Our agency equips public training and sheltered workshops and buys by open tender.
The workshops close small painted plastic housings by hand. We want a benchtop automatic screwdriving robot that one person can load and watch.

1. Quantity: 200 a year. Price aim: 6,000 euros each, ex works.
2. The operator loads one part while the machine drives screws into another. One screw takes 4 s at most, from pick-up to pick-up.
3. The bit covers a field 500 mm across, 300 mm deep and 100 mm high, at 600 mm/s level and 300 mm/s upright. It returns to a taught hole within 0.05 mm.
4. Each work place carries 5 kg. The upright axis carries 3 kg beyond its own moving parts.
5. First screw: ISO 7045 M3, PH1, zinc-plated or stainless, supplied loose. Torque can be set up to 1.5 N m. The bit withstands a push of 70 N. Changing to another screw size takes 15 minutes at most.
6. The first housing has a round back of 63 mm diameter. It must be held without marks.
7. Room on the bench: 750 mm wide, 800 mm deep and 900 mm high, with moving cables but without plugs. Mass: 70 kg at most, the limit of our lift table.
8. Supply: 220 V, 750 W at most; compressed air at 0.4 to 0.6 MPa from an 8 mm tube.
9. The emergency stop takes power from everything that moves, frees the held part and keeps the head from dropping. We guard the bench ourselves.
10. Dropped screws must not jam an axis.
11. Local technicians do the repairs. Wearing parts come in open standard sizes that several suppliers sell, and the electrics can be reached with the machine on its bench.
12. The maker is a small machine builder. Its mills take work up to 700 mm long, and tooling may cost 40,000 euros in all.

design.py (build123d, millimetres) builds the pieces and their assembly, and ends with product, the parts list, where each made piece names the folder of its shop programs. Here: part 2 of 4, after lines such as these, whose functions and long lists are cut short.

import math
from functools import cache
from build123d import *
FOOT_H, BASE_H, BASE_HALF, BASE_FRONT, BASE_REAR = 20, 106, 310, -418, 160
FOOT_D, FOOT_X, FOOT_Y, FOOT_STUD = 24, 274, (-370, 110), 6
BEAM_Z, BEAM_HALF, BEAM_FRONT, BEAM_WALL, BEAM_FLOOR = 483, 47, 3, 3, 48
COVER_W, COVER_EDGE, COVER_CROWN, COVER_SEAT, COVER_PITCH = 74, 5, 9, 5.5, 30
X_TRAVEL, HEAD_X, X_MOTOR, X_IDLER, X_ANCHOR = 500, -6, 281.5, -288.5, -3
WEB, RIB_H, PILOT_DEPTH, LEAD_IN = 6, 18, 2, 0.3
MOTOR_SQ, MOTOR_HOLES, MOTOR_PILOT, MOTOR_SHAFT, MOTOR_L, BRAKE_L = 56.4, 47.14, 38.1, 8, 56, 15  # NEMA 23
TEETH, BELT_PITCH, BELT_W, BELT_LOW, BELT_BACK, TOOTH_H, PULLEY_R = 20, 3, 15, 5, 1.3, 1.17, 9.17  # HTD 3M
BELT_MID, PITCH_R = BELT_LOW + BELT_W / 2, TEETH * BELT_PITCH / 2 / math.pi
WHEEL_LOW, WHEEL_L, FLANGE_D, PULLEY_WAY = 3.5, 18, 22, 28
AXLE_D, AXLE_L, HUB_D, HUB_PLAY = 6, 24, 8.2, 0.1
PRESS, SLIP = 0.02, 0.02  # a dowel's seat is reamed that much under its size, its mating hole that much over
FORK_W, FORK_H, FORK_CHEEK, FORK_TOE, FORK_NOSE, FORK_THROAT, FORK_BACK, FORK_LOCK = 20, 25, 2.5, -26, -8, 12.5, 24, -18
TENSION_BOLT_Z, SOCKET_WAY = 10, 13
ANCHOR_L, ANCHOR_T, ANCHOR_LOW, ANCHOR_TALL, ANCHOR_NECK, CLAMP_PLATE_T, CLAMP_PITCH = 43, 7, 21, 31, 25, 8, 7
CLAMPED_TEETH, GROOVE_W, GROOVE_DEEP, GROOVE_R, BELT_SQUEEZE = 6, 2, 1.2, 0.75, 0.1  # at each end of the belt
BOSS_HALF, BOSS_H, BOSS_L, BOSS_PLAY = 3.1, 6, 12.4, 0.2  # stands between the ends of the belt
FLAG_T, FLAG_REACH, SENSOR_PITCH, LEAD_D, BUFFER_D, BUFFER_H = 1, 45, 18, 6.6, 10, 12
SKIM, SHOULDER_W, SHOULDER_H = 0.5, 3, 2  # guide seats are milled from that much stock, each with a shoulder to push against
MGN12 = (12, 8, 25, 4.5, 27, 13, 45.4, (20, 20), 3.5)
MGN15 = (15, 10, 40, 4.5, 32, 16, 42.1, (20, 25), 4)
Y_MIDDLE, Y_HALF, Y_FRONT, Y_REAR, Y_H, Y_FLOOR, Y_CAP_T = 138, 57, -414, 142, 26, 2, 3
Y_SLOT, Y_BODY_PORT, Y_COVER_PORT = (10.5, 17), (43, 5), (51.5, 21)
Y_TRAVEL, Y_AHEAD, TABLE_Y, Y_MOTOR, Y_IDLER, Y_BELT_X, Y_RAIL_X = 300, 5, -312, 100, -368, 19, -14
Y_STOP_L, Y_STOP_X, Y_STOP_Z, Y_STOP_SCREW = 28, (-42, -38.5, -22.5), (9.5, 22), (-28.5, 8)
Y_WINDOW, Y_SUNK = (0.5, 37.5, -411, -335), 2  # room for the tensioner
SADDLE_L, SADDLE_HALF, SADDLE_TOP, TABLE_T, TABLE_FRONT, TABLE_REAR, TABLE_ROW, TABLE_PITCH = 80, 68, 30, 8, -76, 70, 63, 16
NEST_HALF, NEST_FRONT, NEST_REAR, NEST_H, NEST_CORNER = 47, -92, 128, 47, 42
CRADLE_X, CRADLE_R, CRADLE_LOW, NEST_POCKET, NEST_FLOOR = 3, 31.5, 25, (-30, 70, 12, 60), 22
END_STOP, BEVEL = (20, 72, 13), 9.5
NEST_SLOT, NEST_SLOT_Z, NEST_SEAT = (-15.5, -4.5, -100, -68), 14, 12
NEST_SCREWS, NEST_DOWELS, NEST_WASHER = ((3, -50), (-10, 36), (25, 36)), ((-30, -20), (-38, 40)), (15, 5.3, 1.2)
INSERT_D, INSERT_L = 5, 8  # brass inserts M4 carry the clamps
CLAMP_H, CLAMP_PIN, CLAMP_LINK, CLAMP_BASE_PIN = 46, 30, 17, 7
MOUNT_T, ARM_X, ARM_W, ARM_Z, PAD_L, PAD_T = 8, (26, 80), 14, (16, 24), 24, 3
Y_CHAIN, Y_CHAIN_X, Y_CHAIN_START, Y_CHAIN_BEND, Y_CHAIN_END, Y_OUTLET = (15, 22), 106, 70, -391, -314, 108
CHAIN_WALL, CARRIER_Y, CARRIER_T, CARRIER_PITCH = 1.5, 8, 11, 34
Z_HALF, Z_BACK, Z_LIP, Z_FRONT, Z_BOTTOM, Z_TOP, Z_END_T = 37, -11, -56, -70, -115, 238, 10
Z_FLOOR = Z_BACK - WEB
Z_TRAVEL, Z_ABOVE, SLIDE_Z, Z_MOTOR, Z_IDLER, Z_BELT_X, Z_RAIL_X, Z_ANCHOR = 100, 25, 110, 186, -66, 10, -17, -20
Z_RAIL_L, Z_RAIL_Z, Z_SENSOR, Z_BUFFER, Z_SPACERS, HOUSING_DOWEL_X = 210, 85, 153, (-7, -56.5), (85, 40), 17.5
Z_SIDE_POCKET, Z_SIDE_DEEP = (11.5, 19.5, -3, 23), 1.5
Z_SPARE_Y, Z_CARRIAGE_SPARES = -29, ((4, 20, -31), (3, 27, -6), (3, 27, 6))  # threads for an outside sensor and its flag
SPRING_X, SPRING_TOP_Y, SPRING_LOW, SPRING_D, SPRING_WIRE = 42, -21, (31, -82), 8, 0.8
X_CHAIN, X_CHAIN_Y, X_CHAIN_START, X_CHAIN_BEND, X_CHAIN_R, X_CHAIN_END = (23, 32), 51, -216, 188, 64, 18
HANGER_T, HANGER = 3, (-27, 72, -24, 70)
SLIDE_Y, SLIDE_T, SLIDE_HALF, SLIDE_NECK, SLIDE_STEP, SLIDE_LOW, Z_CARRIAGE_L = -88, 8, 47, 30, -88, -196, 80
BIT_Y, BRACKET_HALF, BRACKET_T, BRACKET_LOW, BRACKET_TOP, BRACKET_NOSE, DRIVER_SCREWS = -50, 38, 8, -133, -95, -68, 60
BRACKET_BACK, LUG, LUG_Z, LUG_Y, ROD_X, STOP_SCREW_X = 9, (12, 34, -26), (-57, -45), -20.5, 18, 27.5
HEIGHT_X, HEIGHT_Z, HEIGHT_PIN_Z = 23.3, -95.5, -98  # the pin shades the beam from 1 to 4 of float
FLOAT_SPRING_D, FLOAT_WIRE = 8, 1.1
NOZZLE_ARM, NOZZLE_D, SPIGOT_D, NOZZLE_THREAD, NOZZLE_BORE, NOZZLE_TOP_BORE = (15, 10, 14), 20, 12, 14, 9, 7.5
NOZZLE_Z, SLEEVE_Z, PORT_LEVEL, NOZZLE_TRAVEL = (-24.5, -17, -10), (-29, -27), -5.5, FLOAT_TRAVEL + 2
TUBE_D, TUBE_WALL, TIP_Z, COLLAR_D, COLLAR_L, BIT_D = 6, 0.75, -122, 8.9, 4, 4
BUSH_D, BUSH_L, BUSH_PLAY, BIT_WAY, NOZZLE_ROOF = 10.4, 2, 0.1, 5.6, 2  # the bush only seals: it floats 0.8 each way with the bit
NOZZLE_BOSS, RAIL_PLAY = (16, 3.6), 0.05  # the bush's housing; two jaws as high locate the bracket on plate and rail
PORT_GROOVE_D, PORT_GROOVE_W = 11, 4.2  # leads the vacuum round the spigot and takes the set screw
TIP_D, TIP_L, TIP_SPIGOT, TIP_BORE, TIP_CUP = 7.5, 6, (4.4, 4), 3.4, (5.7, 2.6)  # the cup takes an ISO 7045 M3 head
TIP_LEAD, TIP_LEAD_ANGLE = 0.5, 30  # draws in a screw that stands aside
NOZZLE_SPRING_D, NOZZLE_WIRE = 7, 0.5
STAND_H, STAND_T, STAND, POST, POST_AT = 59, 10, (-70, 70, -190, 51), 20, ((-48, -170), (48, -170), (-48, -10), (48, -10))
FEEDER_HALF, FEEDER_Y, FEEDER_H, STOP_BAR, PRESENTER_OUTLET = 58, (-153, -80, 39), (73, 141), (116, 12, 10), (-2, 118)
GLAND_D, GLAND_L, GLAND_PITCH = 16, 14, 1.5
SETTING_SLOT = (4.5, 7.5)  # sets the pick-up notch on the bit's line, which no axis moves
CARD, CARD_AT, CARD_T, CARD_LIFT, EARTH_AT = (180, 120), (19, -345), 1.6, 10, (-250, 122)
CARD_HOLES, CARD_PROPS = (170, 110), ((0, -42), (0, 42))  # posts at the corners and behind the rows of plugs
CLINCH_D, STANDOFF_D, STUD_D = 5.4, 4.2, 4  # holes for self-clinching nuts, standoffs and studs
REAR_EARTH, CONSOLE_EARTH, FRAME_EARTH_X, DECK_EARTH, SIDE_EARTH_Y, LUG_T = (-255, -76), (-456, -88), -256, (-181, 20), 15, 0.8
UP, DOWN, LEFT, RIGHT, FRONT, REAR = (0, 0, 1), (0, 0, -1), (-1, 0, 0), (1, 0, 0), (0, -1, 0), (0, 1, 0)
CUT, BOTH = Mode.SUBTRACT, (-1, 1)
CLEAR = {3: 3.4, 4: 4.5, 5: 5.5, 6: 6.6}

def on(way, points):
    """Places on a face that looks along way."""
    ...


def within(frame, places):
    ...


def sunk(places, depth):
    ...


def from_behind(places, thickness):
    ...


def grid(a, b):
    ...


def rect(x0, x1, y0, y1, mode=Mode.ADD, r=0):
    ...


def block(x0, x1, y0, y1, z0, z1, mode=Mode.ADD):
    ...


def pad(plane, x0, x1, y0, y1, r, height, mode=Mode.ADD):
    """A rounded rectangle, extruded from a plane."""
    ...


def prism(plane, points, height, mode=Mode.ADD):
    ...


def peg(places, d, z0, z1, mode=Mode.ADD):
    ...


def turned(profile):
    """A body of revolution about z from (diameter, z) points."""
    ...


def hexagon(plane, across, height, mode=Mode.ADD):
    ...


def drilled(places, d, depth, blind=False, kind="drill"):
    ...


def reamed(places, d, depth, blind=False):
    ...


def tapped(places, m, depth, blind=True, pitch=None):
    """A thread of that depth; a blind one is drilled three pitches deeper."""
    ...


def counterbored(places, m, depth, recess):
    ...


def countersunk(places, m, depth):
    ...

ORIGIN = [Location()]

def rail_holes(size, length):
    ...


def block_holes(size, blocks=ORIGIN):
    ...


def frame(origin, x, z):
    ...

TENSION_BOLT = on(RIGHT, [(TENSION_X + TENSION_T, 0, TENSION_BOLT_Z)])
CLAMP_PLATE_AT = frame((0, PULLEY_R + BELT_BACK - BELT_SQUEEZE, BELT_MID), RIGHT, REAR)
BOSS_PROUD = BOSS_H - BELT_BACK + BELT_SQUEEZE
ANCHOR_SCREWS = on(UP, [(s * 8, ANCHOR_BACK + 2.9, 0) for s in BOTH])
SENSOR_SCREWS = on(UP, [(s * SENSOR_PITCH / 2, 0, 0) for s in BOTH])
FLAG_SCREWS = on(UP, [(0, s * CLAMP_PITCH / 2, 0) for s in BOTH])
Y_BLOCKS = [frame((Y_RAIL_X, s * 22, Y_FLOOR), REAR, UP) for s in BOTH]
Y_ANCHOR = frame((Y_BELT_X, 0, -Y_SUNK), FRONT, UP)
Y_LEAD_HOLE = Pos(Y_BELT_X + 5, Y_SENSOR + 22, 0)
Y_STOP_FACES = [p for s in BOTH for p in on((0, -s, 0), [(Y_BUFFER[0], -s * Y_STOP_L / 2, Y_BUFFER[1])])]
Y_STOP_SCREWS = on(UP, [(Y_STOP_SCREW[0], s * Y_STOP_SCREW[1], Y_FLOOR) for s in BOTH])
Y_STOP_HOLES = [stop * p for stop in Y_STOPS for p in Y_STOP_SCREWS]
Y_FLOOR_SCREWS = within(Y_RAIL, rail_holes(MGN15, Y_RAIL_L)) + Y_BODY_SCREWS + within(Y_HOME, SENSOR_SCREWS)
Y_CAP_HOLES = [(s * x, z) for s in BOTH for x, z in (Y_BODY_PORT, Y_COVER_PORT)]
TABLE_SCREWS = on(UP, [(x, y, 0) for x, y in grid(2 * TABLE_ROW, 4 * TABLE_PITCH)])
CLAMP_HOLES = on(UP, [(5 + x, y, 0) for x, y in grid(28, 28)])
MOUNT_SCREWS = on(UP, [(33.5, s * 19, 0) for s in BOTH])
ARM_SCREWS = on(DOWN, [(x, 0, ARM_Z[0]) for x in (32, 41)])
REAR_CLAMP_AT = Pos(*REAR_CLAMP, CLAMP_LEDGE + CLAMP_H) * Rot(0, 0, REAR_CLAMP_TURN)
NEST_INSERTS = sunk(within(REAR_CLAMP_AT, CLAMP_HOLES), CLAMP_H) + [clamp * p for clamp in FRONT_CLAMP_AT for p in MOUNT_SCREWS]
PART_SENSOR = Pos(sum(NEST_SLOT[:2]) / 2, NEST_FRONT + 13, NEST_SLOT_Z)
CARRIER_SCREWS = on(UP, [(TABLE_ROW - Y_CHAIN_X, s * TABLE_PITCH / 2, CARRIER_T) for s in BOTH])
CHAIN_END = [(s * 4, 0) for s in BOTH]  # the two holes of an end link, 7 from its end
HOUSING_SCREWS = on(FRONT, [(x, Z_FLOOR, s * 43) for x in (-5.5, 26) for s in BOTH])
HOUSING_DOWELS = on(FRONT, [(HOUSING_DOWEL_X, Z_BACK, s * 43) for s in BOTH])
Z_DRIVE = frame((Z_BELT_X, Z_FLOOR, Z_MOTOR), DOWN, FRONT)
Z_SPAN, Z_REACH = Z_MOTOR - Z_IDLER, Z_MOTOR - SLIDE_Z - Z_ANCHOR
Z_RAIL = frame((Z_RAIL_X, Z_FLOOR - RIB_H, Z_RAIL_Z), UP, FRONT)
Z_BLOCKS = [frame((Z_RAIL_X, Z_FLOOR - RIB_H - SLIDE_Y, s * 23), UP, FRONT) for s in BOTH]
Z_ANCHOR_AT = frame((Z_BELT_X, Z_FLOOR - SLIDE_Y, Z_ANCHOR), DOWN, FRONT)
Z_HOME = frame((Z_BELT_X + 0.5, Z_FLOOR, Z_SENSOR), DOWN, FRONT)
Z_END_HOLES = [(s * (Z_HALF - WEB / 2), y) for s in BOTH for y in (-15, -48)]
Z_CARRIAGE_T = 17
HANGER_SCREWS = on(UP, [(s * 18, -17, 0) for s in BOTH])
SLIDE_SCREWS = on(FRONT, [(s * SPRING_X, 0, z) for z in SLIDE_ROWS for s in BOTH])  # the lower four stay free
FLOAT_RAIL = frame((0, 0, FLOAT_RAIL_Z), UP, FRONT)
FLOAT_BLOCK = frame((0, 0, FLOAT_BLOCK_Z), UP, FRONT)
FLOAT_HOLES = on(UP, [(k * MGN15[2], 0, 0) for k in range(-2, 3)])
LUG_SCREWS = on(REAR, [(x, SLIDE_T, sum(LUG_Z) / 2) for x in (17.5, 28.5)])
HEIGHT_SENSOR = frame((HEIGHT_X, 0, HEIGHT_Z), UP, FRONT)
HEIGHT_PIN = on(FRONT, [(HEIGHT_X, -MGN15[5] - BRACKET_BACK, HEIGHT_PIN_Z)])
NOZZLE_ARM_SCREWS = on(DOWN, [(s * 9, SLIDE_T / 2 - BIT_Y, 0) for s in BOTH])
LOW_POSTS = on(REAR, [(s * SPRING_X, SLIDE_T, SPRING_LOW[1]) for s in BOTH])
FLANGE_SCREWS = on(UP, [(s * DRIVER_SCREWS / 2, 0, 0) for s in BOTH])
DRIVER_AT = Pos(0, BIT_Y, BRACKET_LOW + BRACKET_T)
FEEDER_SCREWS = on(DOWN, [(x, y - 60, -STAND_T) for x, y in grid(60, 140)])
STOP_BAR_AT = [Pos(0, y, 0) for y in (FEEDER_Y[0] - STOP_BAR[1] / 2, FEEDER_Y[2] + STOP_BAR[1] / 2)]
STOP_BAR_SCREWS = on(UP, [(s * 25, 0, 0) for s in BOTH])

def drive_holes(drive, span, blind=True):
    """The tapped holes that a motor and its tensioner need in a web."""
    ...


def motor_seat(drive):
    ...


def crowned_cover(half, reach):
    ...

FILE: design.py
def belt_anchor(top, neck):
    """Takes both ends of the belt on its teeth; the clamp plate is screwed to the boss between them, the flag to its back."""
    high = BELT_LOW + BELT_W
    with BuildPart() as anchor:
        with BuildSketch(Plane.XZ.offset(-PULLEY_R)) as outline:
            rect(-ANCHOR_L / 2, ANCHOR_L / 2, BELT_LOW, high)
            rect(-neck / 2, neck / 2, high, top)
            if neck < ANCHOR_L:  # the wings pass between the pulley's flanges
                fillet(outline.vertices().filter_by(lambda v: abs(v.X) < neck / 2 + 1 and v.Y < top - 1), 5.5)
        extrude(amount=ANCHOR_T)
        with BuildSketch(Plane.XY.offset(BELT_LOW)):
            for k, s in ((k, s) for k in range(CLAMPED_TEETH) for s in BOTH):  # beside the boss a ball mill has no room, so that groove is square
                x = s * (k + 1.5) * BELT_PITCH
                rect(x - GROOVE_W / 2, x + GROOVE_W / 2, PULLEY_R - GROOVE_DEEP, PULLEY_R + GROOVE_DEEP, r=GROOVE_R if k else 0)
        extrude(amount=top - BELT_LOW, mode=CUT)
        with BuildSketch(Plane.XZ.offset(-PULLEY_R)), Locations((0, BELT_MID)):
            SlotOverall(BOSS_L, 2 * BOSS_HALF, rotation=90)
        extrude(amount=-BOSS_H)
        tapped(sunk(within(CLAMP_PLATE_AT, FLAG_SCREWS), -BOSS_PROUD), 3, ANCHOR_T + BOSS_H, blind=False)
        tapped(sunk(ANCHOR_SCREWS, -top), 3, 10)
    return anchor.part


def make_low_belt_anchor():
    return belt_anchor(ANCHOR_LOW, ANCHOR_L)


def make_tall_belt_anchor():
    return belt_anchor(ANCHOR_TALL, ANCHOR_NECK)


def make_belt_clamp_plate():
    with BuildPart() as plate:
        pad(Plane.XY, -ANCHOR_L / 2, ANCHOR_L / 2, -7.9, 7.9, 1, CLAMP_PLATE_T)
        with BuildSketch():  # it squeezes the belt until this pocket's floor lands on the boss
            SlotOverall(BOSS_L + 2 * BOSS_PLAY, 2 * (BOSS_HALF + BOSS_PLAY), rotation=90)
        extrude(amount=BOSS_PROUD, mode=CUT)
        countersunk(sunk(FLAG_SCREWS, -CLAMP_PLATE_T), 3, CLAMP_PLATE_T - BOSS_PROUD)
    return plate.part


def make_home_flag():
    with BuildPart() as flag:
        with BuildSketch():
            rect(-5, 5, -7, 7, r=1)
            rect(0, FLAG_REACH, -4, 4, r=1)
            with Locations(*[(0, s * CLAMP_PITCH / 2) for s in BOTH]):
                Circle(CLEAR[3] / 2, mode=CUT)
        extrude(amount=FLAG_T)
    return flag.part


# ---------------------------------------------------------------- Y modules
Y_SHOULDER = Y_RAIL_X + MGN15[0] / 2


def y_body_section():
    with BuildSketch() as section:
        rect(-Y_HALF, Y_HALF, 0, Y_FLOOR)
        rect(Y_SHOULDER - MGN15[0], Y_SHOULDER, 0, Y_FLOOR + SKIM)  # rail seat
        rect(Y_SHOULDER - SKIM, Y_SHOULDER + SHOULDER_W, 0, Y_FLOOR + SHOULDER_H)
        for s in BOTH:
            rect(s * (Y_HALF - 3), s * Y_HALF, 0, Y_SLOT[0])
            rect(s * (Y_BODY_PORT[0] - 4), s * (Y_BODY_PORT[0] + 4), 0, Y_BODY_PORT[1] + 4)
    return section.sketch


def y_ports(port):
    for way, y in ((FRONT, Y_FRONT), (REAR, Y_REAR)):
        tapped(on(way, [(s * port[0], y, port[1]) for s in BOTH]), 3, 8.5)


def make_y_body():
    with BuildPart() as body:
        extrude(Plane.XZ.offset(-Y_REAR) * y_body_section(), Y_REAR - Y_FRONT)
        block(Y_SHOULDER - MGN15[0], Y_SHOULDER, Y_FRONT, Y_REAR, Y_FLOOR, Y_H, CUT)
        pad(Plane.XY, *Y_WINDOW, 5.5, Y_FLOOR, CUT)
        peg([Pos(Y_BELT_X, Y_MOTOR, 0)], PULLEY_WAY, 0, Y_FLOOR, CUT)
        drilled(Y_FLOOR_SCREWS, 3.6, Y_FLOOR)
        drilled(Y_STOP_HOLES, CLEAR[4], Y_FLOOR)
        drilled(sunk([Y_LEAD_HOLE], -Y_FLOOR), LEAD_D, Y_FLOOR)
        y_ports(Y_BODY_PORT)
    return body.part


def y_cover_section():
    with BuildSketch() as section:
        rect(-Y_HALF, Y_HALF, Y_SLOT[1], Y_H, r=1)
        rect(9.5 - Y_HALF, Y_HALF - 9.5, 0, Y_H - 2, CUT)
    return section.sketch


def make_y_cover():
    with BuildPart() as cover:
        extrude(Plane.XZ.offset(-Y_REAR) * y_cover_section(), Y_REAR - Y_FRONT)
        y_ports(Y_COVER_PORT)
    return cover.part


def make_y_end_cap():
    with BuildPart() as cap:
        with BuildSketch():
            rect(-Y_HALF, Y_HALF, 0, Y_H - 0.5, r=1)
            with Locations(*Y_CAP_HOLES):
                Circle(1.8, mode=CUT)
        extrude(amount=Y_CAP_T)
    return cap.part


Y_STOP_RECESS = 4.2


def make_y_stop_block():
    """Holds a buffer in line with the travel, where the saddle's thick leg meets it; the same at both ends."""
    (outer, foot, inner), (step, top) = Y_STOP_X, Y_STOP_Z
    with BuildPart() as part:
        block(outer, inner, -Y_STOP_L / 2, Y_STOP_L / 2, Y_FLOOR, top)
        block(outer, foot, -Y_STOP_L / 2, Y_STOP_L / 2, Y_FLOOR, step, CUT)  # clears the body's rib
        counterbored(sunk(Y_STOP_SCREWS, Y_FLOOR - top), 4, top - Y_FLOOR, Y_STOP_RECESS)
        tapped(Y_STOP_FACES, 4, 9.5)
    return part.part


SADDLE_SEAT, SADDLE_SHOULDER, SADDLE_BELT_WAY, SADDLE_WEB = Y_FLOOR + MGN15[5], Y_RAIL_X - MGN15[4] / 2, (5, 39), 5


def y_saddle_section():
    with BuildSketch() as section:
        rect(-46, 46, SADDLE_SEAT - SKIM, SADDLE_SEAT + SADDLE_WEB)
        rect(*SADDLE_BELT_WAY, 0, ANCHOR_LOW - Y_SUNK, CUT)
        rect(-46, SADDLE_SHOULDER + SKIM, Y_SLOT[0] + 1, SADDLE_SEAT)  # the blocks' shoulder, which also meets the buffers
        for s in BOTH:
            rect(s * 41, s * 46, Y_SLOT[0] + 1, SADDLE_SEAT)
            rect(s * 41, s * SADDLE_HALF, Y_SLOT[0] + 1, Y_SLOT[1] - 1)
            rect(s * (Y_HALF + 1), s * SADDLE_HALF, 2, SADDLE_TOP + SKIM)
    return section.sketch


SADDLE_NOTCH = (Y_BELT_X - 13, Y_BELT_X + 13, -SADDLE_L / 2 - 8, 12 - SADDLE_L / 2)
SADDLE_BLOCK_SCREWS = sunk(block_holes(MGN15, Y_BLOCKS), -SADDLE_WEB)
SADDLE_ANCHOR_SCREWS = sunk(within(Y_ANCHOR, ANCHOR_SCREWS), -ANCHOR_LOW - 4)


def make_y_saddle():
    with BuildPart() as saddle:
        extrude(Plane.XZ.offset(-SADDLE_L / 2) * y_saddle_section(), SADDLE_L)
        block(SADDLE_SHOULDER, SADDLE_BELT_WAY[0], -SADDLE_L, SADDLE_L, 0, SADDLE_SEAT, CUT)  # seat of the blocks
        block(-SADDLE_HALF, SADDLE_HALF, -SADDLE_L, SADDLE_L, SADDLE_TOP, SADDLE_TOP + SKIM, CUT)  # seat of the table
        pad(Plane.XY, *SADDLE_NOTCH, 5.5, SADDLE_TOP, CUT)  # clears the idler until the buffer is squeezed
        countersunk(SADDLE_BLOCK_SCREWS, 3, SADDLE_WEB)
        countersunk(SADDLE_ANCHOR_SCREWS, 3, 4)
        tapped(sunk(TABLE_SCREWS, -SADDLE_TOP), 4, 10)
    return saddle.part


def make_table():
    with BuildPart() as table:
        pad(Plane.XY, -SADDLE_HALF, SADDLE_HALF, TABLE_FRONT, TABLE_REAR, 2, -TABLE_T)
        countersunk(TABLE_SCREWS, 4, TABLE_T)
        tapped(on(UP, [(s * TABLE_ROW, k * TABLE_PITCH, 0) for s in BOTH for k in range(-4, 5) if abs(k) != 2]), 4, TABLE_T, blind=False)
        tapped(on(UP, [(x, y, 0) for x, y in NEST_SCREWS]), 5, TABLE_T, blind=False)
        reamed(on(UP, [(x, y, 0) for x, y in NEST_DOWELS]), 6 - PRESS, TABLE_T)
    return table.part


BEVEL_TIP = (END_STOP[0] + 8, END_STOP[1] - 1, NEST_H + END_STOP[2] - BEVEL)


def make_nest():
    with BuildPart() as nest:
        with BuildSketch() as plan:
            Polygon((-NEST_HALF, NEST_FRONT), (NEST_HALF, NEST_FRONT), (NEST_HALF, NEST_REAR), (NEST_CORNER - NEST_HALF, NEST_REAR),
                    (-NEST_HALF, NEST_REAR - NEST_CORNER), align=None)
            fillet(plan.vertices(), 3)
        extrude(amount=NEST_H)
        pad(Plane.XY.offset(NEST_H), END_STOP[0], NEST_HALF, END_STOP[1], NEST_REAR, 3, END_STOP[2])
        x, y, z = BEVEL_TIP  # a bevel leads the part down past the end stop
        prism(Plane.YZ.offset(x), [(y, z), (y + BEVEL, z + BEVEL), (y - BEVEL, z + BEVEL)], -BEVEL, CUT)
        with Locations((x, y, z + BEVEL / 2)):
            Cone(0, BEVEL, BEVEL, mode=CUT)
        pad(Plane.XY.offset(NEST_H), 35, NEST_HALF, -26, 6, 3, 8)  # side stop
        pad(Plane.XY.offset(NEST_FLOOR), *NEST_POCKET, 18, NEST_H, CUT)
        peg(on(REAR, [(CRADLE_X, 0, CRADLE_LOW + CRADLE_R)]), 2 * CRADLE_R, NEST_FRONT, NEST_POCKET[2] + 18, CUT)
        pad(Plane(REAR_CLAMP_AT * Pos(0, 0, -CLAMP_H)), -30, 26, -21, 21, 5.5, CLAMP_H, CUT)
        pad(Plane.XY.offset(NEST_SLOT_Z), *NEST_SLOT, 5.2, NEST_H, CUT)
        for (x, y), top in zip(NEST_SCREWS, (CRADLE_LOW + 2, NEST_FLOOR, NEST_FLOOR)):
            drilled(on(UP, [(x, y, top)]), CLEAR[5], top)
            drilled(on(UP, [(x, y, top)]), NEST_WASHER[0] + 1, top - NEST_SEAT, kind="counterbore")
        drilled(NEST_INSERTS, INSERT_D, INSERT_L + 2, blind=True)
        tapped([PART_SENSOR], 3, 10)
        drilled(on(DOWN, [(x, y, 0) for x, y in NEST_DOWELS]), 6.1, 8, blind=True)
    return nest.part


def make_clamp_mount():
    with BuildPart() as mount:
        pad(Plane.XY, -19, 39, -28, 28, 3, MOUNT_T)
        pad(Plane.XY, -8, 50, -10, 10, 5.5, MOUNT_T, CUT)
        tapped(sunk(CLAMP_HOLES, -MOUNT_T), 4, MOUNT_T, blind=False)
        counterbored(sunk(MOUNT_SCREWS, -MOUNT_T), 4, MOUNT_T, 4)
    return mount.part


def make_clamp_arm():
    with BuildPart() as arm:
        pad(Plane.XY.offset(ARM_Z[0]), *ARM_X, -ARM_W / 2, ARM_W / 2, 1.5, ARM_Z[1] - ARM_Z[0])
        counterbored(ARM_SCREWS, 4, ARM_Z[1] - ARM_Z[0], 4.2)  # no head may hang below the pad
    return arm.part


def make_clamp_pad():
    with BuildPart() as part:
        block(-PAD_L, 0, -ARM_W / 2, ARM_W / 2, 0, PAD_T)  # cut from rubber sheet
    return part.part


def make_chain_carrier():
    with BuildPart() as carrier:
        with BuildSketch() as plan:
            rect(-Y_CHAIN[1] / 2, Y_CHAIN[1] / 2, -24, 24)
            rect(TABLE_ROW - Y_CHAIN_X - 7, 0, -15, 15)
            fillet(plan.vertices().filter_by(lambda v: abs(v.X + Y_CHAIN[1] / 2) < 0.1 and abs(v.Y) < 16), 5.5)
        extrude(amount=CARRIER_T)
        counterbored(CARRIER_SCREWS, 4, CARRIER_T, 5)
        tapped(on(UP, [(x, s * CARRIER_PITCH / 2, CARRIER_T) for x, _ in CHAIN_END for s in BOTH]), 3, CARRIER_T, blind=False)
    return carrier.part


# ---------------------------------------------------------------- Z unit
Z_RAIL_SEAT, Z_SHOULDER = Z_FLOOR - RIB_H, Z_RAIL_X - MGN12[0] / 2


def z_housing_section():
    with BuildSketch() as section:
        rect(-Z_HALF, Z_HALF, Z_LIP, Z_BACK + SKIM, r=1)
        rect(WEB - Z_HALF, Z_HALF - WEB, Z_LIP, Z_FLOOR, CUT)
        rect(Z_SHOULDER, Z_SHOULDER + MGN12[0] + 1, Z_RAIL_SEAT - SKIM, Z_FLOOR)  # rail seat
        rect(Z_SHOULDER - SHOULDER_W, Z_SHOULDER + SKIM, Z_RAIL_SEAT - SHOULDER_H, Z_FLOOR)
        for s in BOTH:
            rect(s * (Z_HALF - 1.5), s * Z_HALF, -39.5, -35.5, CUT)
    return section.sketch


def make_z_housing():
    low, high = Z_BOTTOM + Z_END_T, Z_TOP - Z_END_T
    with BuildPart() as housing:
        extrude(Plane.XY.offset(low) * z_housing_section(), high - low)
        block(-Z_HALF, Z_HALF, Z_BACK, Z_BACK + SKIM, low, high, CUT)  # the back is faced
        block(Z_SHOULDER, 0, Z_LIP, Z_RAIL_SEAT, low, high, CUT)
        tapped(within(Z_RAIL, rail_holes(MGN12, Z_RAIL_L)), 3, 6)
        reamed(from_behind(HOUSING_DOWELS, 0), 4 + SLIP, WEB)
        tapped(within(Z_HOME, SENSOR_SCREWS), 3, WEB, blind=False)
        drilled(from_behind(HOUSING_SCREWS, WEB), CLEAR[4], WEB)
        drilled(on(REAR, [(Z_BELT_X + 0.5, Z_BACK, Z_SENSOR - 22)]), LEAD_D, WEB)  # for the sensor's lead
        motor_seat(Z_DRIVE)
        drive_holes(Z_DRIVE, Z_SPAN)
        for way, z in ((DOWN, low), (UP, high)):
            tapped(on(way, [(x, y, z) for x, y in Z_END_HOLES]), 3, 7.5)
    return housing.part


def z_end_plate():
    block(-Z_HALF, Z_HALF, Z_FRONT, Z_BACK, 0, Z_END_T)
    drilled(on(UP, [(x, y, Z_END_T) for x, y in Z_END_HOLES]), CLEAR[3], Z_END_T)
    tapped(on(FRONT, [(s * COVER_PITCH / 2, Z_FRONT, Z_END_T / 2) for s in BOTH]), 4, 8)
    tapped([Pos(*Z_BUFFER, Z_END_T)], 4, Z_END_T, blind=False)


def make_z_bottom_plate():
    with BuildPart() as plate:
        z_end_plate()
        tapped([p for s in BOTH for p in on((s, 0, 0), [(s * Z_HALF, Z_SPARE_Y, Z_END_T / 2)])], 4, 8)  # spare
        # way for a socket to the tension bolt
        drilled(on(UP, [(p.position.X, p.position.Y, Z_END_T) for p in within(Z_DRIVE, TENSION_BOLT)]), SOCKET_WAY, Z_END_T)
    return plate.part


TOP_POSTS = [p for s in BOTH for p in on((s, 0, 0), [(s * Z_HALF, SPRING_TOP_Y, Z_END_T / 2)])]


def make_z_top_plate():
    with BuildPart() as plate:
        z_end_plate()
        tapped(TOP_POSTS, 4, 8)
        tapped(sunk(HANGER_SCREWS, -Z_END_T), 4, Z_END_T, blind=False)
    return plate.part


Z_COVER_HALF = (Z_TOP - Z_BOTTOM) / 2


def make_z_cover():
    return crowned_cover(Z_COVER_HALF, Z_COVER_HALF - Z_END_T / 2)


HANGER_DROP, HANGER_FLANGE = 16, -8
HANGER_CHAIN = on(UP, [(X_CHAIN_END + 7, X_CHAIN_Y + y, HANGER_T) for y, _ in CHAIN_END])


def hanger_top():
    with BuildSketch() as top:
        rect(HANGER[0], HANGER[1], HANGER_FLANGE, HANGER[3])
        rect(HANGER[0] + 3, 26, HANGER[2], 0, r=2)
        with Locations(*[(p.position.X, p.position.Y) for p in HANGER_SCREWS]):
            Circle(CLEAR[4] / 2, mode=CUT)
    return top.sketch


def make_chain_hanger():
    with BuildPart() as hanger:
        extrude(hanger_top(), HANGER_T)
        with BuildSketch(Plane.YZ.offset(HANGER[0])):
            rect(HANGER_FLANGE, HANGER[3], 0, HANGER_T)
        revolve(axis=Axis((HANGER[0], 0, -HANGER_T), FRONT), revolution_arc=90)
        block(HANGER[0] - 2 * HANGER_T, HANGER[0] - HANGER_T, HANGER_FLANGE, HANGER[3], -HANGER_DROP, -HANGER_T)
        tapped(HANGER_CHAIN, 3, HANGER_T, blind=False)
    return hanger.part


Z_SEAT, Z_BLOCK_SHOULDER, Z_CARRIAGE_HALF = Z_FLOOR - ANCHOR_TALL - SLIDE_Y, Z_RAIL_X + MGN12[4] / 2, 30


def z_carriage_section():
    wing = Z_LIP - 1 - SLIDE_Y
    with BuildSketch() as section:
        rect(-Z_CARRIAGE_HALF, Z_CARRIAGE_HALF, Z_SEAT - Z_CARRIAGE_T, Z_SEAT + SKIM)
        rect(Z_BLOCK_SHOULDER - SKIM, Z_BLOCK_SHOULDER + SHOULDER_W, Z_SEAT, Z_SEAT + SHOULDER_H)
        rect(-SLIDE_HALF, SLIDE_HALF, Z_SEAT - Z_CARRIAGE_T, wing)
        for s in BOTH:  # arms pass round the cover
            rect(s * (COVER_W / 2 + 1), s * SLIDE_HALF, SLIDE_T - SKIM, wing)
        for x0, x1 in ((-22.5, -11.5), (-2.5, 10.5)):
            rect(x0, x1, Z_SEAT - Z_CARRIAGE_T + 3.5, Z_SEAT - 3.5, CUT, 2)
    return section.sketch


def make_z_carriage():
    with BuildPart() as carriage:
        extrude(Plane.XY.offset(-Z_CARRIAGE_L / 2) * z_carriage_section(), Z_CARRIAGE_L)
        for x0, x1 in ((-Z_CARRIAGE_HALF, Z_BLOCK_SHOULDER), (Z_BLOCK_SHOULDER + SHOULDER_W, Z_CARRIAGE_HALF)):  # seats of the blocks and the anchor
            block(x0, x1, Z_SEAT, Z_SEAT + SHOULDER_H, -Z_CARRIAGE_L, Z_CARRIAGE_L, CUT)
        block(-SLIDE_HALF, SLIDE_HALF, 0, SLIDE_T, -Z_CARRIAGE_L, Z_CARRIAGE_L, CUT)  # seat of the slide plate
        drilled(from_behind(block_holes(MGN12, Z_BLOCKS), 0), CLEAR[3], Z_CARRIAGE_T)
        drilled(from_behind(within(Z_ANCHOR_AT, ANCHOR_SCREWS), -ANCHOR_TALL), CLEAR[3], Z_CARRIAGE_T)
        tapped(sunk(SLIDE_SCREWS[:6], SLIDE_T), 4, 8)
        for s in BOTH:
            pad(Plane.YZ.offset(s * SLIDE_HALF), *Z_SIDE_POCKET, 3.5, -s * Z_SIDE_DEEP, CUT)
            for m, y, z in Z_CARRIAGE_SPARES:
                tapped(on((s, 0, 0), [(s * SLIDE_HALF, y, z)]), m, 5)
    return carriage.part


def make_slide_plate():
    with BuildPart() as plate:
        with BuildSketch(Plane.XZ) as outline:
            rect(-SLIDE_HALF, SLIDE_HALF, SLIDE_STEP, Z_CARRIAGE_L / 2)
            rect(-SLIDE_NECK, SLIDE_NECK, SLIDE_LOW, SLIDE_STEP)
            fillet(outline.vertices().filter_by(lambda v: abs(abs(v.X) - SLIDE_NECK) < 0.1 and v.Y > SLIDE_LOW + 1), 6)
        extrude(amount=-SLIDE_T)
        counterbored(SLIDE_SCREWS, 4, SLIDE_T, 4.2)
        tapped(within(FLOAT_RAIL, FLOAT_HOLES), 3, SLIDE_T, blind=False)
        tapped(from_behind(LOW_POSTS, SLIDE_T), 4, SLIDE_T, blind=False)
        countersunk(LUG_SCREWS, 4, SLIDE_T)
        tapped(within(Pos(0, BIT_Y, SLIDE_LOW), NOZZLE_ARM_SCREWS), 4, 11.5)
        tapped(within(HEIGHT_SENSOR, SENSOR_SCREWS), 3, SLIDE_T, blind=False)
        for s in BOTH:  # spare holes for other tools; the height sensor takes the place of one
            tapped(on((s, 0, 0), [(s * SLIDE_NECK, SLIDE_T / 2, SLIDE_STEP - 20 - 18 * k) for k in range(s > 0, 5)]), 3, 6)
    return plate.part

def make_spring_lug():
    thick = LUG_Z[1] - LUG_Z[0]
    with BuildPart() as lug:
        block(LUG[0], LUG[1], LUG[2], 0, *LUG_Z)
        drilled(on(UP, [(ROD_X, LUG_Y, LUG_Z[1])]), 5.3, thick)
        tapped(on(UP, [(STOP_SCREW_X, LUG_Y, LUG_Z[1])]), 4, thick, blind=False)
        tapped(sunk(LUG_SCREWS, SLIDE_T), 4, 9.5)
    return lug.part


DRIVER_SEAT = 26.05


def make_driver_bracket():
    back = -MGN15[5]
    with BuildPart() as bracket:
        with BuildSketch(Plane.XY.offset(BRACKET_LOW)) as plan:
            rect(-BRACKET_HALF, BRACKET_HALF, BRACKET_NOSE, back)
            fillet(plan.vertices().group_by(Axis.Y)[0], 6)
        extrude(amount=BRACKET_T)
        block(-BRACKET_HALF, BRACKET_HALF, back - BRACKET_BACK, back, BRACKET_LOW, BRACKET_TOP)
        peg([DRIVER_AT], DRIVER_SEAT, -BRACKET_T, 0, CUT)
        tapped(within(DRIVER_AT, FLANGE_SCREWS), 4, BRACKET_T, blind=False)
        drilled(from_behind(block_holes(MGN15, [FLOAT_BLOCK]), 0), CLEAR[3], BRACKET_BACK)
        tapped(HEIGHT_PIN, 3, BRACKET_BACK, blind=False)
        drilled(on(REAR, [(HEIGHT_X, back, HEIGHT_Z - SENSOR_PITCH / 2)]), CLEAR[3], BRACKET_BACK)  # way for a key to the sensor's lower screw
        tapped(on(UP, [(ROD_X, LUG_Y, BRACKET_TOP)]), 4, 8.5)
    return bracket.part


def make_nozzle_bracket():
    half, thick, nose = NOZZLE_ARM
    with BuildPart() as bracket:
        with BuildSketch() as plan:
            rect(-half, half, -nose, SLIDE_T - BIT_Y)
            fillet(plan.vertices().group_by(Axis.Y)[0], 6)
        extrude(amount=-thick)
        peg(ORIGIN, NOZZLE_BOSS[0], 0, NOZZLE_BOSS[1])
        for s in BOTH:
            block(s * (MGN15[0] / 2 + RAIL_PLAY), s * half, -BIT_Y - MGN15[1], -BIT_Y, 0, NOZZLE_BOSS[1])
        peg(ORIGIN, SPIGOT_D, -thick, BUSH_L + BUSH_PLAY, CUT)
        drilled([Pos(0, 0, NOZZLE_BOSS[1])], BIT_WAY, NOZZLE_BOSS[1])
        drilled(sunk(NOZZLE_ARM_SCREWS, -thick), CLEAR[4], thick)
        tapped(on(RIGHT, [(half, 0, PORT_LEVEL)]), 5, half - 5, blind=False)  # vacuum port
        tapped(on(LEFT, [(-half, 0, PORT_LEVEL)]), 4, half - 5, blind=False)
    return bracket.part


SPIGOT_FIT, NOZZLE_STOP = SPIGOT_D - 0.03, SLEEVE_Z[1] + COLLAR_L + NOZZLE_TRAVEL
NOZZLE_RELIEF, TUBE_FIT = NOZZLE_THREAD - 1.6, TUBE_D - 0.04


def make_nozzle_body():
    end, shoulder, seat = NOZZLE_Z
    with BuildPart() as body:
        turned([(NOZZLE_BORE, end), (NOZZLE_THREAD - 1.4, end), (NOZZLE_THREAD, end + 0.7), (NOZZLE_THREAD, shoulder - 2),
                (NOZZLE_RELIEF, shoulder - 2), (NOZZLE_RELIEF, shoulder), (NOZZLE_D, shoulder), (NOZZLE_D, seat),
                (SPIGOT_FIT, seat), (SPIGOT_FIT, -0.5), (SPIGOT_FIT - 1, 0), (BIT_WAY, 0), (BIT_WAY, -NOZZLE_ROOF),
                (NOZZLE_TOP_BORE, -NOZZLE_ROOF), (NOZZLE_TOP_BORE, NOZZLE_STOP), (NOZZLE_BORE, NOZZLE_STOP)])
        with BuildSketch(Plane.XZ):
            rect(PORT_GROOVE_D / 2, SPIGOT_D, PORT_LEVEL - PORT_GROOVE_W / 2, PORT_LEVEL + PORT_GROOVE_W / 2)
        revolve(axis=Axis.Z, mode=CUT)
        drilled(on(RIGHT, [(PORT_GROOVE_D / 2, 0, PORT_LEVEL)]), 3, 3)
    return body.part


def make_nozzle_sleeve():
    low, floor = SLEEVE_Z
    with BuildPart() as sleeve:
        turned([(TUBE_D, low), (NOZZLE_D - 1, low), (NOZZLE_D, low + 0.5), (NOZZLE_D, NOZZLE_Z[1]), (NOZZLE_THREAD, NOZZLE_Z[1]),
                (NOZZLE_THREAD, floor + 1.7), (NOZZLE_THREAD - 1, floor + 1.7), (NOZZLE_THREAD - 1, floor), (TUBE_D, floor)])
    return sleeve.part


BUSH_BORE = BIT_D + 0.03


def make_bit_bush():
    """Lies loose on the nozzle body, and the vacuum draws it tight."""
    with BuildPart() as bush:
        turned([(BUSH_BORE, 0), (BUSH_D, 0), (BUSH_D, BUSH_L), (BUSH_BORE + 2 * LEAD_IN, BUSH_L), (BUSH_BORE, BUSH_L - LEAD_IN)])
    return bush.part


def plain_tube(outer, inner, length):
    with BuildPart() as tube:
        peg(ORIGIN, outer, 0, length)
        peg(ORIGIN, inner, 0, length, CUT)
    return tube.part


TUBE_L = SLEEVE_Z[1] + COLLAR_L - TIP_Z - TIP_L


def make_suction_tube():
    return plain_tube(TUBE_FIT, TUBE_D - 2 * TUBE_WALL, TUBE_L)


TIP_LEAD_L = TIP_LEAD / math.tan(math.radians(TIP_LEAD_ANGLE))


def make_nozzle_tip():
    """Rides on the bit and centres the screw's head under it; tube, tip and sleeve are changed as one for another size of screw."""
    (spigot, long), (cup, deep) = TIP_SPIGOT, TIP_CUP
    with BuildPart() as tip:
        turned([(cup + 2 * TIP_LEAD, 0), (TIP_D, 0), (TIP_D, TIP_L), (spigot, TIP_L), (spigot, TIP_L + long),
                (TIP_BORE, TIP_L + long), (TIP_BORE, deep), (cup, deep), (cup, TIP_LEAD_L)])
    return tip.part


def make_tube_collar():
    return plain_tube(COLLAR_D, TUBE_D, COLLAR_L)


SPRING_HIGH = [Vector(s * SPRING_X, SPRING_TOP_Y, Z_TOP - Z_END_T / 2) for s in BOTH]
SPRING_FOOT = [Vector(s * SPRING_X, SLIDE_Y + SPRING_LOW[0], SLIDE_Z + SPRING_LOW[1]) for s in BOTH]
SPRING_WAY = (SPRING_HIGH[0] - SPRING_FOOT[0]).normalized()
SPRING_GAP, EYE_W, EYE_T, EYE_D = 4, 4, 1, 1.6  # each hook hangs in an eye, this far from the middle of its post
COUNTER_L = round((SPRING_HIGH[0] - SPRING_FOOT[0]).length - 2 * SPRING_GAP, 1)
FLOAT_SPRING_L, NOZZLE_SPRING_L = LUG_Z[0] - BRACKET_TOP, -NOZZLE_ROOF - SLEEVE_Z[1] - COLLAR_L


def make_counter_spring():
    """Close-wound music wire, 195 coils with full loops. The pair lifts 6 N at the top and 17 N at the bottom; the motor's brake holds the rest."""
    return plain_tube(SPRING_D, SPRING_D - 2 * SPRING_WIRE, COUNTER_L)


def make_float_spring():
    """With the driver's weight it presses the bit with 35 N at the first touch and 43 N on a seated screw."""
    return plain_tube(FLOAT_SPRING_D, FLOAT_SPRING_D - 2 * FLOAT_WIRE, FLOAT_SPRING_L)


def make_nozzle_spring():
    return plain_tube(NOZZLE_SPRING_D, NOZZLE_SPRING_D - 2 * NOZZLE_WIRE, NOZZLE_SPRING_L)


# ---------------------------------------------------------------- presenter stand and motion card
def post_section():
    with BuildSketch() as section:
        RectangleRounded(POST, POST, 1.5)
        with PolarLocations(POST / 2 - 2, 4):
            Rectangle(4, 6, mode=CUT)
    return section.sketch


def make_stand_post():
    with BuildPart() as post:
        extrude(post_section(), STAND_H)
        tapped(on(UP, [(0, 0, STAND_H)]) + on(DOWN, [(0, 0, 0)]), 5, 14)
    return post.part


def setting_slots(places, z0, z1):
    with BuildSketch(Plane.XY.offset(z0)) as slots, Locations(*[(p.position.X, p.position.Y) for p in places]):
        SlotOverall(*SETTING_SLOT[::-1], rotation=90)
    extrude(slots.sketch, z1 - z0, mode=CUT)


def make_stand_plate():
    with BuildPart() as plate:
        pad(Plane.XY, *STAND, 3, -STAND_T)
        counterbored(on(UP, [(x, y, 0) for x, y in POST_AT]), 5, STAND_T, 5.5)
        setting_slots(FEEDER_SCREWS, -STAND_T, 0)
        tapped([bar * p for bar in STOP_BAR_AT for p in STOP_BAR_SCREWS], 4, STAND_T, blind=False)
    return plate.part


def make_stop_bar():
    length, width, height = STOP_BAR
    with BuildPart() as bar:
        block(-length / 2, length / 2, -width / 2, width / 2, 0, height)
        setting_slots(STOP_BAR_SCREWS, 0, height)
    return bar.part


def make_motion_card():
    with BuildPart() as card:
        with BuildSketch():
            Rectangle(*CARD)
            with Locations(*grid(*CARD_HOLES), *CARD_PROPS):
                Circle(1.6, mode=CUT)
        extrude(amount=CARD_T)
    return card.part


# ---------------------------------------------------------------- bought: fasteners
CAP, BUTTON, FLAT, SET, HEX = "ISO4762", "ISO7380", "ISO10642", "ISO4026", "ISO4017"
CAP_HEAD, CAP_KEY, SMALL_KEY = {3: 5.5, 4: 7, 5: 8.5, 6: 10}, {3: 2.5, 4: 3, 5: 4, 6: 5}, {3: 2, 4: 2.5, 5: 3}
HEX_HEAD = {4: (7, 2.8)}  # across flats and height


@cache
def make_screw(kind, m, length):
    head, top, key = {
        CAP: ([(CAP_HEAD[m], 0), (CAP_HEAD[m], 0.9 * m), (0.9 * CAP_HEAD[m], m)], m, CAP_KEY[m]),
        BUTTON: ([(1.9 * m, 0), (1.9 * m, 0.08 * m), (1.5 * m, 0.36 * m), (0.8 * m, 0.55 * m)], 0.55 * m, SMALL_KEY.get(m)),
        FLAT: ([(2.24 * m, 0)], 0, SMALL_KEY.get(m)), SET: ([], 0, m / 2), HEX: ([], 0, None)}[kind]
    with BuildPart() as screw:
        turned([(0, -length), (0.77 * m, -length), (m, 0.12 * m - length), (m, -0.62 * m if kind == FLAT else 0), *head, (0, top)])
        if kind == HEX:
            hexagon(Plane.XY, *HEX_HEAD[m])
        else:
            hexagon(Plane.XY.offset(top), key, -0.45 * m, CUT)
    return screw.part


def make_nut(bore, across, height):
    with BuildPart() as nut:
        hexagon(Plane.XY, across, height)
        peg(ORIGIN, bore, 0, height, CUT)
    return nut.part


def make_t_nut():
    with BuildPart() as nut:
        block(-6.8, 6.8, -8, 8, -5, 0)
        block(-4.3, 4.3, -8, 8, 0, 2)
        peg(ORIGIN, 6, -5, 2, CUT)
    return nut.part


def make_dowel(d, length):
    with BuildPart() as dowel:
        turned([(0, 0), (0.8 * d, 0), (d, d / 10), (d, length - d / 10), (0.8 * d, length), (0, length)])
    return dowel.part


ROD_L = LUG_Z[1] - BRACKET_TOP


def make_shoulder_screw():
    with BuildPart() as screw:
        turned([(0, -7), (4, -7), (4, 0), (5, 0), (5, ROD_L), (9, ROD_L), (9, ROD_L + 4), (0, ROD_L + 4)])
        hexagon(Plane.XY.offset(ROD_L + 4), 3, -2.5, CUT)
    return screw.part


def make_spring_post(reach, toward, across):
    """A stud with an eye that points toward the spring."""
    hole = SPRING_GAP + (SPRING_WIRE - EYE_D) / 2 + 0.1
    with BuildPart() as post:
        turned([(0, -6.5), (4, -6.5), (4, reach + 4), (6, reach + 4), (6, reach + 5.5), (0, reach + 5.5)])
        hexagon(Plane.XY, 7, 1)
        with BuildSketch(Plane(origin=(0, 0, reach), x_dir=toward, z_dir=across)):
            rect(0, hole, -EYE_W / 2 + 0.2, EYE_W / 2 - 0.2)
            with Locations((hole, 0)):
                Circle(EYE_W / 2)
                Circle(EYE_D / 2, mode=CUT)
        extrude(amount=EYE_T / 2, both=True)
    return post.part


def make_buffer():
    with BuildPart() as buffer:
        turned([(0, -8), (4, -8), (4, 0), (BUFFER_D, 0), (BUFFER_D, BUFFER_H - 1), (BUFFER_D - 2, BUFFER_H), (0, BUFFER_H)])
    return buffer.part


def make_spacer(length):
    with BuildPart() as spacer:
        hexagon(Plane.XY, 7, length)
        peg(ORIGIN, 4, -8, 0)
        peg(ORIGIN, 4, length - 10, length, CUT)
    return spacer.part


def make_foot():
    with BuildPart() as foot:
        turned([(0, -FOOT_STUD), (6, -FOOT_STUD), (6, 0), (FOOT_D, 0), (FOOT_D, 3), (FOOT_D - 6, FOOT_H), (0, FOOT_H)])
    return foot.part


def make_grommet(d, wall, length=0):
    """A flange before the wall and a barb behind it; a long one lines a second wall too."""
    end = -max(length, wall + 3)
    with BuildPart() as grommet:
        turned([(d - 3, end), (d, end), (d, -wall - 2), (d + 1.2, -wall), (d, -wall), (d, 0), (d + 4, 0), (d + 4, 1), (d + 2, 2), (d - 2, 2), (d - 3, 1)])
    return grommet.part


def make_cable_gland():
    with BuildPart() as gland:
        turned([(10, -GLAND_L), (GLAND_D, -GLAND_L), (GLAND_D, 14), (13, 18), (10, 18)])
        for z, high in ((0, 3), (6, 7)):  # body and cap nut
            hexagon(Plane.XY.offset(z), 18, high)
        peg(ORIGIN, 10, -GLAND_L, 18, CUT)
    return gland.part


def make_clinch_nut():
    with BuildPart() as nut:
        turned([(4, -0.9), (CLINCH_D, -0.9), (CLINCH_D, 0), (7.9, 0), (7.9, 2), (4, 2)])
    return nut.part


def make_earth_stud():
    with BuildPart() as stud:
        turned([(0, 0), (STUD_D, 0), (STUD_D, 9.5), (STUD_D - 0.9, 10), (0, 10)])
    return stud.part


def make_earth_lug():
    with BuildPart() as lug:
        peg(ORIGIN, 8, 0, LUG_T)
        block(0, 9, -2, 2, 0, LUG_T)
        peg(on(RIGHT, [(0, 0, 1.9)]), 3.6, 7, 14)
        peg(ORIGIN, 4.3, 0, LUG_T, CUT)
    return lug.part


# ---------------------------------------------------------------- bought: guides and drive
def rail_section(size, play=0):
    half, high = size[0] / 2 + play, size[1] + play
    groove = [(half, high - 3.6), (half - 1.1, high - 2.5), (half, high - 1.4)]
    right = [(half, 0), *groove, (half, high)]
    return right + [(-y, z) for y, z in reversed(right)]


def make_rail(size, length, holes=None):
    with BuildPart() as rail:
        prism(Plane.YZ.offset(-length[0] if holes else -length / 2), rail_section(size), sum(length) if holes else length)
        places = sunk(holes or rail_holes(size, length), -size[1])
        peg(places, 3.5, -size[1], 0, CUT)
        peg(places, 6, -size[3], 0, CUT)
    return rail.part


def make_guide_block(size):
    width, top, length = size[4:7]
    with BuildPart() as slider:
        block(5 - length / 2, length / 2 - 5, -width / 2, width / 2, size[0] // 4 + 0.5, top)
        block(-length / 2, length / 2, 0.3 - width / 2, width / 2 - 0.3, size[0] // 4 + 0.5, top - 0.4)  # end caps with wipers
        prism(Plane.YZ.offset(-length / 2), rail_section(size, 0.03), length, CUT)
        peg(block_holes(size), 3, -size[8], 0, CUT)
    return slider.part


def motor_stack(z0, z1):
    with BuildSketch(Plane.XY.offset(z0)) as section:
        Rectangle(MOTOR_SQ, MOTOR_SQ)
        with Locations(*grid(MOTOR_SQ, MOTOR_SQ)):
            RectangleRounded(17.6, 17.6, 4, mode=CUT)
    extrude(section.sketch, z1 - z0)


def make_motor_stator():
    with BuildPart() as motor:
        pad(Plane.XY, -MOTOR_SQ / 2, MOTOR_SQ / 2, -MOTOR_SQ / 2, MOTOR_SQ / 2, 4, -5)
        motor_stack(11 - MOTOR_L, -5)
        peg(ORIGIN, MOTOR_PILOT, 0, 1.6)
        peg([Pos(x, y, 0) for x, y in grid(MOTOR_HOLES, MOTOR_HOLES)], 4.8, -5, 0, CUT)
        peg(ORIGIN, MOTOR_SHAFT + 0.06, -7, 2, CUT)
        peg(ORIGIN, 30.4, 11 - MOTOR_L, -6.9, CUT)
    return motor.part


def make_motor_tail(brake=0):
    """End bell and encoder. On Z a spring-applied brake lies between them: its 1.3 N m hold 136 N on the belt."""
    with BuildPart() as cap:
        motor_stack(-MOTOR_L, 11 - MOTOR_L)
        if brake:
            peg(ORIGIN, MOTOR_SQ - 1, -MOTOR_L - brake, -MOTOR_L)
        pad(Plane.XY.offset(-MOTOR_L - brake), -17, 17, -17, 17, 8, -16)
        peg(ORIGIN, MOTOR_SHAFT + 0.06, 9 - MOTOR_L, 11 - MOTOR_L, CUT)
    return cap.part


SHAFT_FLAT, SET_SCREW_Z = 3.5, 12


def make_motor_rotor():
    with BuildPart() as rotor:
        peg(ORIGIN, MOTOR_SHAFT, 9.5 - MOTOR_L, 24)
        peg(ORIGIN, 30, 11.1 - MOTOR_L, -7)
        block(SHAFT_FLAT, 5, -5, 5, 9, 24, CUT)
        block(-5, 5, SHAFT_FLAT, 5, 9, 24, CUT)
    return rotor.part


PULLEY_SCREWS = on(RIGHT, [(SHAFT_FLAT + 4, 0, SET_SCREW_Z)]) + on(REAR, [(0, SHAFT_FLAT + 4, SET_SCREW_Z)])


def toothed_wheel(bore):
    with BuildSketch(Plane.XY.offset(WHEEL_LOW)) as teeth:
        Circle(PULLEY_R)
        with PolarLocations(PULLEY_R, TEETH):
            Polygon((0.1, -1.1), (0.1, 1.1), (-1.3, 0.65), (-1.3, -0.65), align=None, mode=CUT)
    extrude(teeth.sketch, WHEEL_L)
    for z in (WHEEL_LOW, WHEEL_LOW + WHEEL_L - 1):
        peg(ORIGIN, FLANGE_D, z, z + 1)
    peg(ORIGIN, bore, 0, FORK_H, CUT)


def make_pulley():
    with BuildPart() as pulley:
        toothed_wheel(MOTOR_SHAFT)
        peg(PULLEY_SCREWS, 3, -4.5, 2, CUT)
    return pulley.part


def make_idler_wheel():
    with BuildPart() as wheel:
        toothed_wheel(HUB_D + 0.06)
        for z in (WHEEL_LOW, WHEEL_LOW + WHEEL_L - 0.3):  # shields of its two ball bearings
            peg(ORIGIN, 12, z, z + 0.3, CUT)
        peg(ORIGIN, 10.1, BELT_MID - 4.05, BELT_MID + 4.05, CUT)
    return wheel.part


def make_idler_hub():
    """The inner rings of the idler's bearings and the spacers between and beside them."""
    with BuildPart() as hub:
        peg(ORIGIN, HUB_D, FORK_CHEEK + HUB_PLAY, FORK_H - FORK_CHEEK - HUB_PLAY)
        peg(ORIGIN, 10, BELT_MID - 4, BELT_MID + 4)
        peg(ORIGIN, AXLE_D, 0, FORK_H, CUT)
    return hub.part


def make_belt(span, reach):
    """An open length of toothed belt; the anchor's boss stands between its ends."""
    half_turn = TEETH * BELT_PITCH / 2

    def point(s, r):  # s along the pitch line from where the belt meets the pulley
        s %= 2 * (span + half_turn)
        far, s = s >= span + half_turn, s % (span + half_turn)
        a = min(s, half_turn) / PITCH_R
        x, y = max(s - half_turn, 0) - r * math.sin(a), r * math.cos(a)
        return (span - x, -y) if far else (x, y)

    tooth = ((-0.85, PULLEY_R), (-0.45, PULLEY_R - TOOTH_H), (0.45, PULLEY_R - TOOTH_H), (0.85, PULLEY_R))
    count = round(2 * (span + half_turn) / BELT_PITCH)
    with BuildPart() as belt:
        with BuildSketch(Plane.XY.offset(BELT_LOW)):
            with Locations((span / 2, 0)):
                SlotCenterToCenter(span, 2 * (PULLEY_R + BELT_BACK))
            Polygon(*[point((k + 0.5) * BELT_PITCH - reach + ds, r) for k in range(1, count - 1) for ds, r in tooth], align=None, mode=CUT)
        extrude(amount=BELT_W)
        with Locations((reach, PULLEY_R, BELT_MID)):
            Box(2 * (BOSS_HALF + BOSS_PLAY), BOSS_H, 2 * BELT_W, mode=CUT)
    return belt.part


def make_slot_sensor():
    with BuildPart() as sensor:
        pad(Plane.XY, -13, 13, -6.7, 6.7, 2, 2.5)
        for s in BOTH:
            block(-3, 3, s * 3, s * 6.7, 0, 12)
        peg(SENSOR_SCREWS, 3.4, 0, 2.5, CUT)
    return sensor.part


def chain_path(start, bend, radius, high, end, rise=0):
    """Pin centres of a cable chain: along its bed, round the bend, and back to the moving end."""
    way, pitch = math.copysign(1, bend - start), high + 4
    steps = lambda a, b: [a + (b - a) * (k / n) for n in [max(round((b - a).length / pitch), 1)] for k in range(n)]
    sweep = math.radians(166 if rise else 180)
    count = math.ceil(sweep * radius / pitch) + (not rise)
    arc = [Vector(bend + way * radius * math.sin(sweep * k / count), high / 2 + radius * (1 - math.cos(sweep * k / count))) for k in range(count + 1)]
    last = Vector(end, high / 2 + 2 * radius + rise)
    knee = last + Vector(way * pitch, 0)
    return steps(Vector(start, high / 2), arc[0]) + arc[:-1] + steps(arc[-1], knee) + [knee, last]


def make_chain(path, high, wide, hung):
    """Side links and crossbars; each end link is open on one side and has two screw holes."""
    ways = [(b - a).normalized() for a, b in zip(path, path[1:])]
    left = lambda v: Vector(-v.Y, v.X)
    mitres = [(left(a) + left(b)) / (1 + a.dot(b)) for a, b in zip(ways[:1] + ways, ways + ways[-1:])]
    band = lambda h: [p + m * h for p, m in zip(path, mitres)] + [p - m * h for p, m in zip(path[::-1], mitres[::-1])]
    joints = [Pos(p) * Rot(0, 0, math.degrees(math.atan2(m.Y, m.X)) - 90) for p, m in zip(path[1:-1], mitres[1:-1])]
    inside, turn = wide / 2 - CHAIN_WALL, ways[0].X
    with BuildPart() as chain:
        with BuildSketch(Plane.XY.offset(-wide / 2)):
            Polygon(*band(high / 2), align=None)
            with Locations(*joints):  # the gap that lets each link turn
                Polygon((0, turn * high / 6), (1.5, turn * high * 0.6), (-1.5, turn * high * 0.6), align=None, mode=CUT)
        extrude(amount=wide, dir=UP)
        with BuildSketch(Plane.XY.offset(-inside)):
            Polygon(*band(high / 2 - CHAIN_WALL), align=None)
            with Locations(*joints):
                Rectangle(high / 3, 1.3 * high)
            for p, w, side in ((path[0], ways[0], 1), (path[-1], -ways[-1], -1 if hung else 1)):
                rect(p.X, p.X + w.X * high, p.Y, p.Y + side * high)
        extrude(amount=2 * inside, dir=UP, mode=CUT)
        for p, w in ((path[0], ways[0]), (path[-1], -ways[-1])):
            peg(on(REAR, [(p.X + 7 * w.X, p.Y, z) for z, _ in CHAIN_END]), CLEAR[3], -high / 2, high / 2, CUT)
    return chain.part


Y_CHAIN_R = (SADDLE_TOP + TABLE_T + CARRIER_T) / 2
Y_CHAIN_PATH = chain_path(Y_CHAIN_START, Y_CHAIN_BEND, Y_CHAIN_R, Y_CHAIN[0], Y_CHAIN_END)
X_CHAIN_PATH = chain_path(X_CHAIN_START, X_CHAIN_BEND, X_CHAIN_R, X_CHAIN[0], HEAD_X + X_CHAIN_END, Z_TOP - BEAM_HALF - X_CHAIN[0] - 2 * X_CHAIN_R)


# ---------------------------------------------------------------- bought: driver, clamps, presenter
DRIVER_NOSE, DRIVER_TOP, CHUCK_Z, BIT_Z = 30, 182, (-38, -28), (-190, -10)


def make_driver_nose():
    with BuildPart() as nose:
        turned([(11.1, CHUCK_Z[1]), (17, CHUCK_Z[1]), (19, CHUCK_Z[1] + 2), (19, -15), (26, -13), (26, 0), (42, 0), (42, 8), (37, 13), (35, DRIVER_NOSE),
                (0, DRIVER_NOSE), (0, 12), (11.1, 12)])
        with BuildSketch():
            Polygon((-DRIVER_SCREWS / 2, -7), (-10, -18), (10, -18), (DRIVER_SCREWS / 2, -7), (DRIVER_SCREWS / 2, 7), (10, 18), (-10, 18), (-DRIVER_SCREWS / 2, 7), align=None)
            with Locations(*[(s * DRIVER_SCREWS / 2, 0) for s in BOTH]):
                Circle(8)
                Circle(CLEAR[4] / 2, mode=CUT)
            Circle(8, mode=CUT)
        extrude(amount=5)
    return nose.part


def make_driver_shell():
    with BuildPart() as shell:
        with BuildSketch(Plane.XZ):
            with BuildLine():
                Spline((17.3, DRIVER_NOSE), (17.6, 60), (18.3, 85), (18, 108), (19.6, 135), (19.6, 150), (16.5, 170))
                Polyline((16.5, 170), (13, 172), (12, DRIVER_TOP), (0, DRIVER_TOP), (0, DRIVER_NOSE), (17.3, DRIVER_NOSE))
            make_face()
        revolve(axis=Axis.Z)
        pad(Plane.XZ.offset(21), -6, 6, 128, 156, 3, -6)  # reversing switch
        pad(Plane.YZ.offset(22), -4, 4, 124, 138, 3, -6)
    return shell.part


def make_driver_lever():
    with BuildPart() as lever:
        prism(Plane.XZ.offset(-5), [(-19.8, 150), (-22.5, 146), (-23.5, 82), (-21, 82), (-19.8, 135)], 10)
    return lever.part


def make_driver_plug():
    with BuildPart() as plug:
        turned([(0, DRIVER_TOP), (19, DRIVER_TOP), (19, DRIVER_TOP + 7), (13, DRIVER_TOP + 9), (10, DRIVER_TOP + 32), (0, DRIVER_TOP + 32)])
    return plug.part


def make_driver_chuck():
    with BuildPart() as chuck:
        turned([(BIT_D, CHUCK_Z[0]), (11, CHUCK_Z[0]), (13, CHUCK_Z[0] + 1), (13, CHUCK_Z[1] - 0.2), (11, CHUCK_Z[1] - 0.2), (11, 11.9), (0, 11.9), (0, BIT_Z[1]), (BIT_D, BIT_Z[1])])
        block(1.5, 3, -2, 2, BIT_Z[1] - 6, BIT_Z[1])  # drives on the bit's flat
    return chuck.part


def make_bit():
    with BuildPart() as bit:
        turned([(0, BIT_Z[0]), (3, BIT_Z[0] + 3), (3, -86), (BIT_D, -85), (BIT_D, BIT_Z[1]), (0, BIT_Z[1])])
        block(1.5, 3, -2, 2, BIT_Z[1] - 6, BIT_Z[1], CUT)
        for x, y in grid(2.6, 2.6):  # cross point
            block(x - 1, x + 1, y - 1, y + 1, BIT_Z[0], BIT_Z[0] + 4, CUT)
    return bit.part


def make_ferrite():
    with BuildPart() as ferrite:
        turned([(7, -15), (14, -15), (17, -13), (17, 13), (14, 15), (7, 15)])
    return ferrite.part


def make_air_fitting(d, reach, needle):
    """A push-in elbow with an M5 stud; with a needle it is a speed controller."""
    with BuildPart() as fitting:
        turned([(2, -4), (5, -4), (5, 0), (d, 0), (d, reach), *([(4, reach), (4, reach + 6), (7, reach + 6), (7, reach + 11), (0, reach + 11)] if needle else [(0, reach)]),
                (0, reach - 3), (2, reach - 3)])
        peg(on(RIGHT, [(0, 0, reach - 5.5)]), d - 1, d / 2 - 2, 11)
        peg(on(RIGHT, [(0, 0, reach - 5.5)]), 2, 0, 11, CUT)
    return fitting.part


CLAMP_PORTS = {way: [frame((x, y, z), side, way) for z in (-9, -33)]
               for way, x, y, side in ((LEFT, -15, 0, FRONT), (FRONT, 5, -20, LEFT), (REAR, 5, 20, LEFT))}
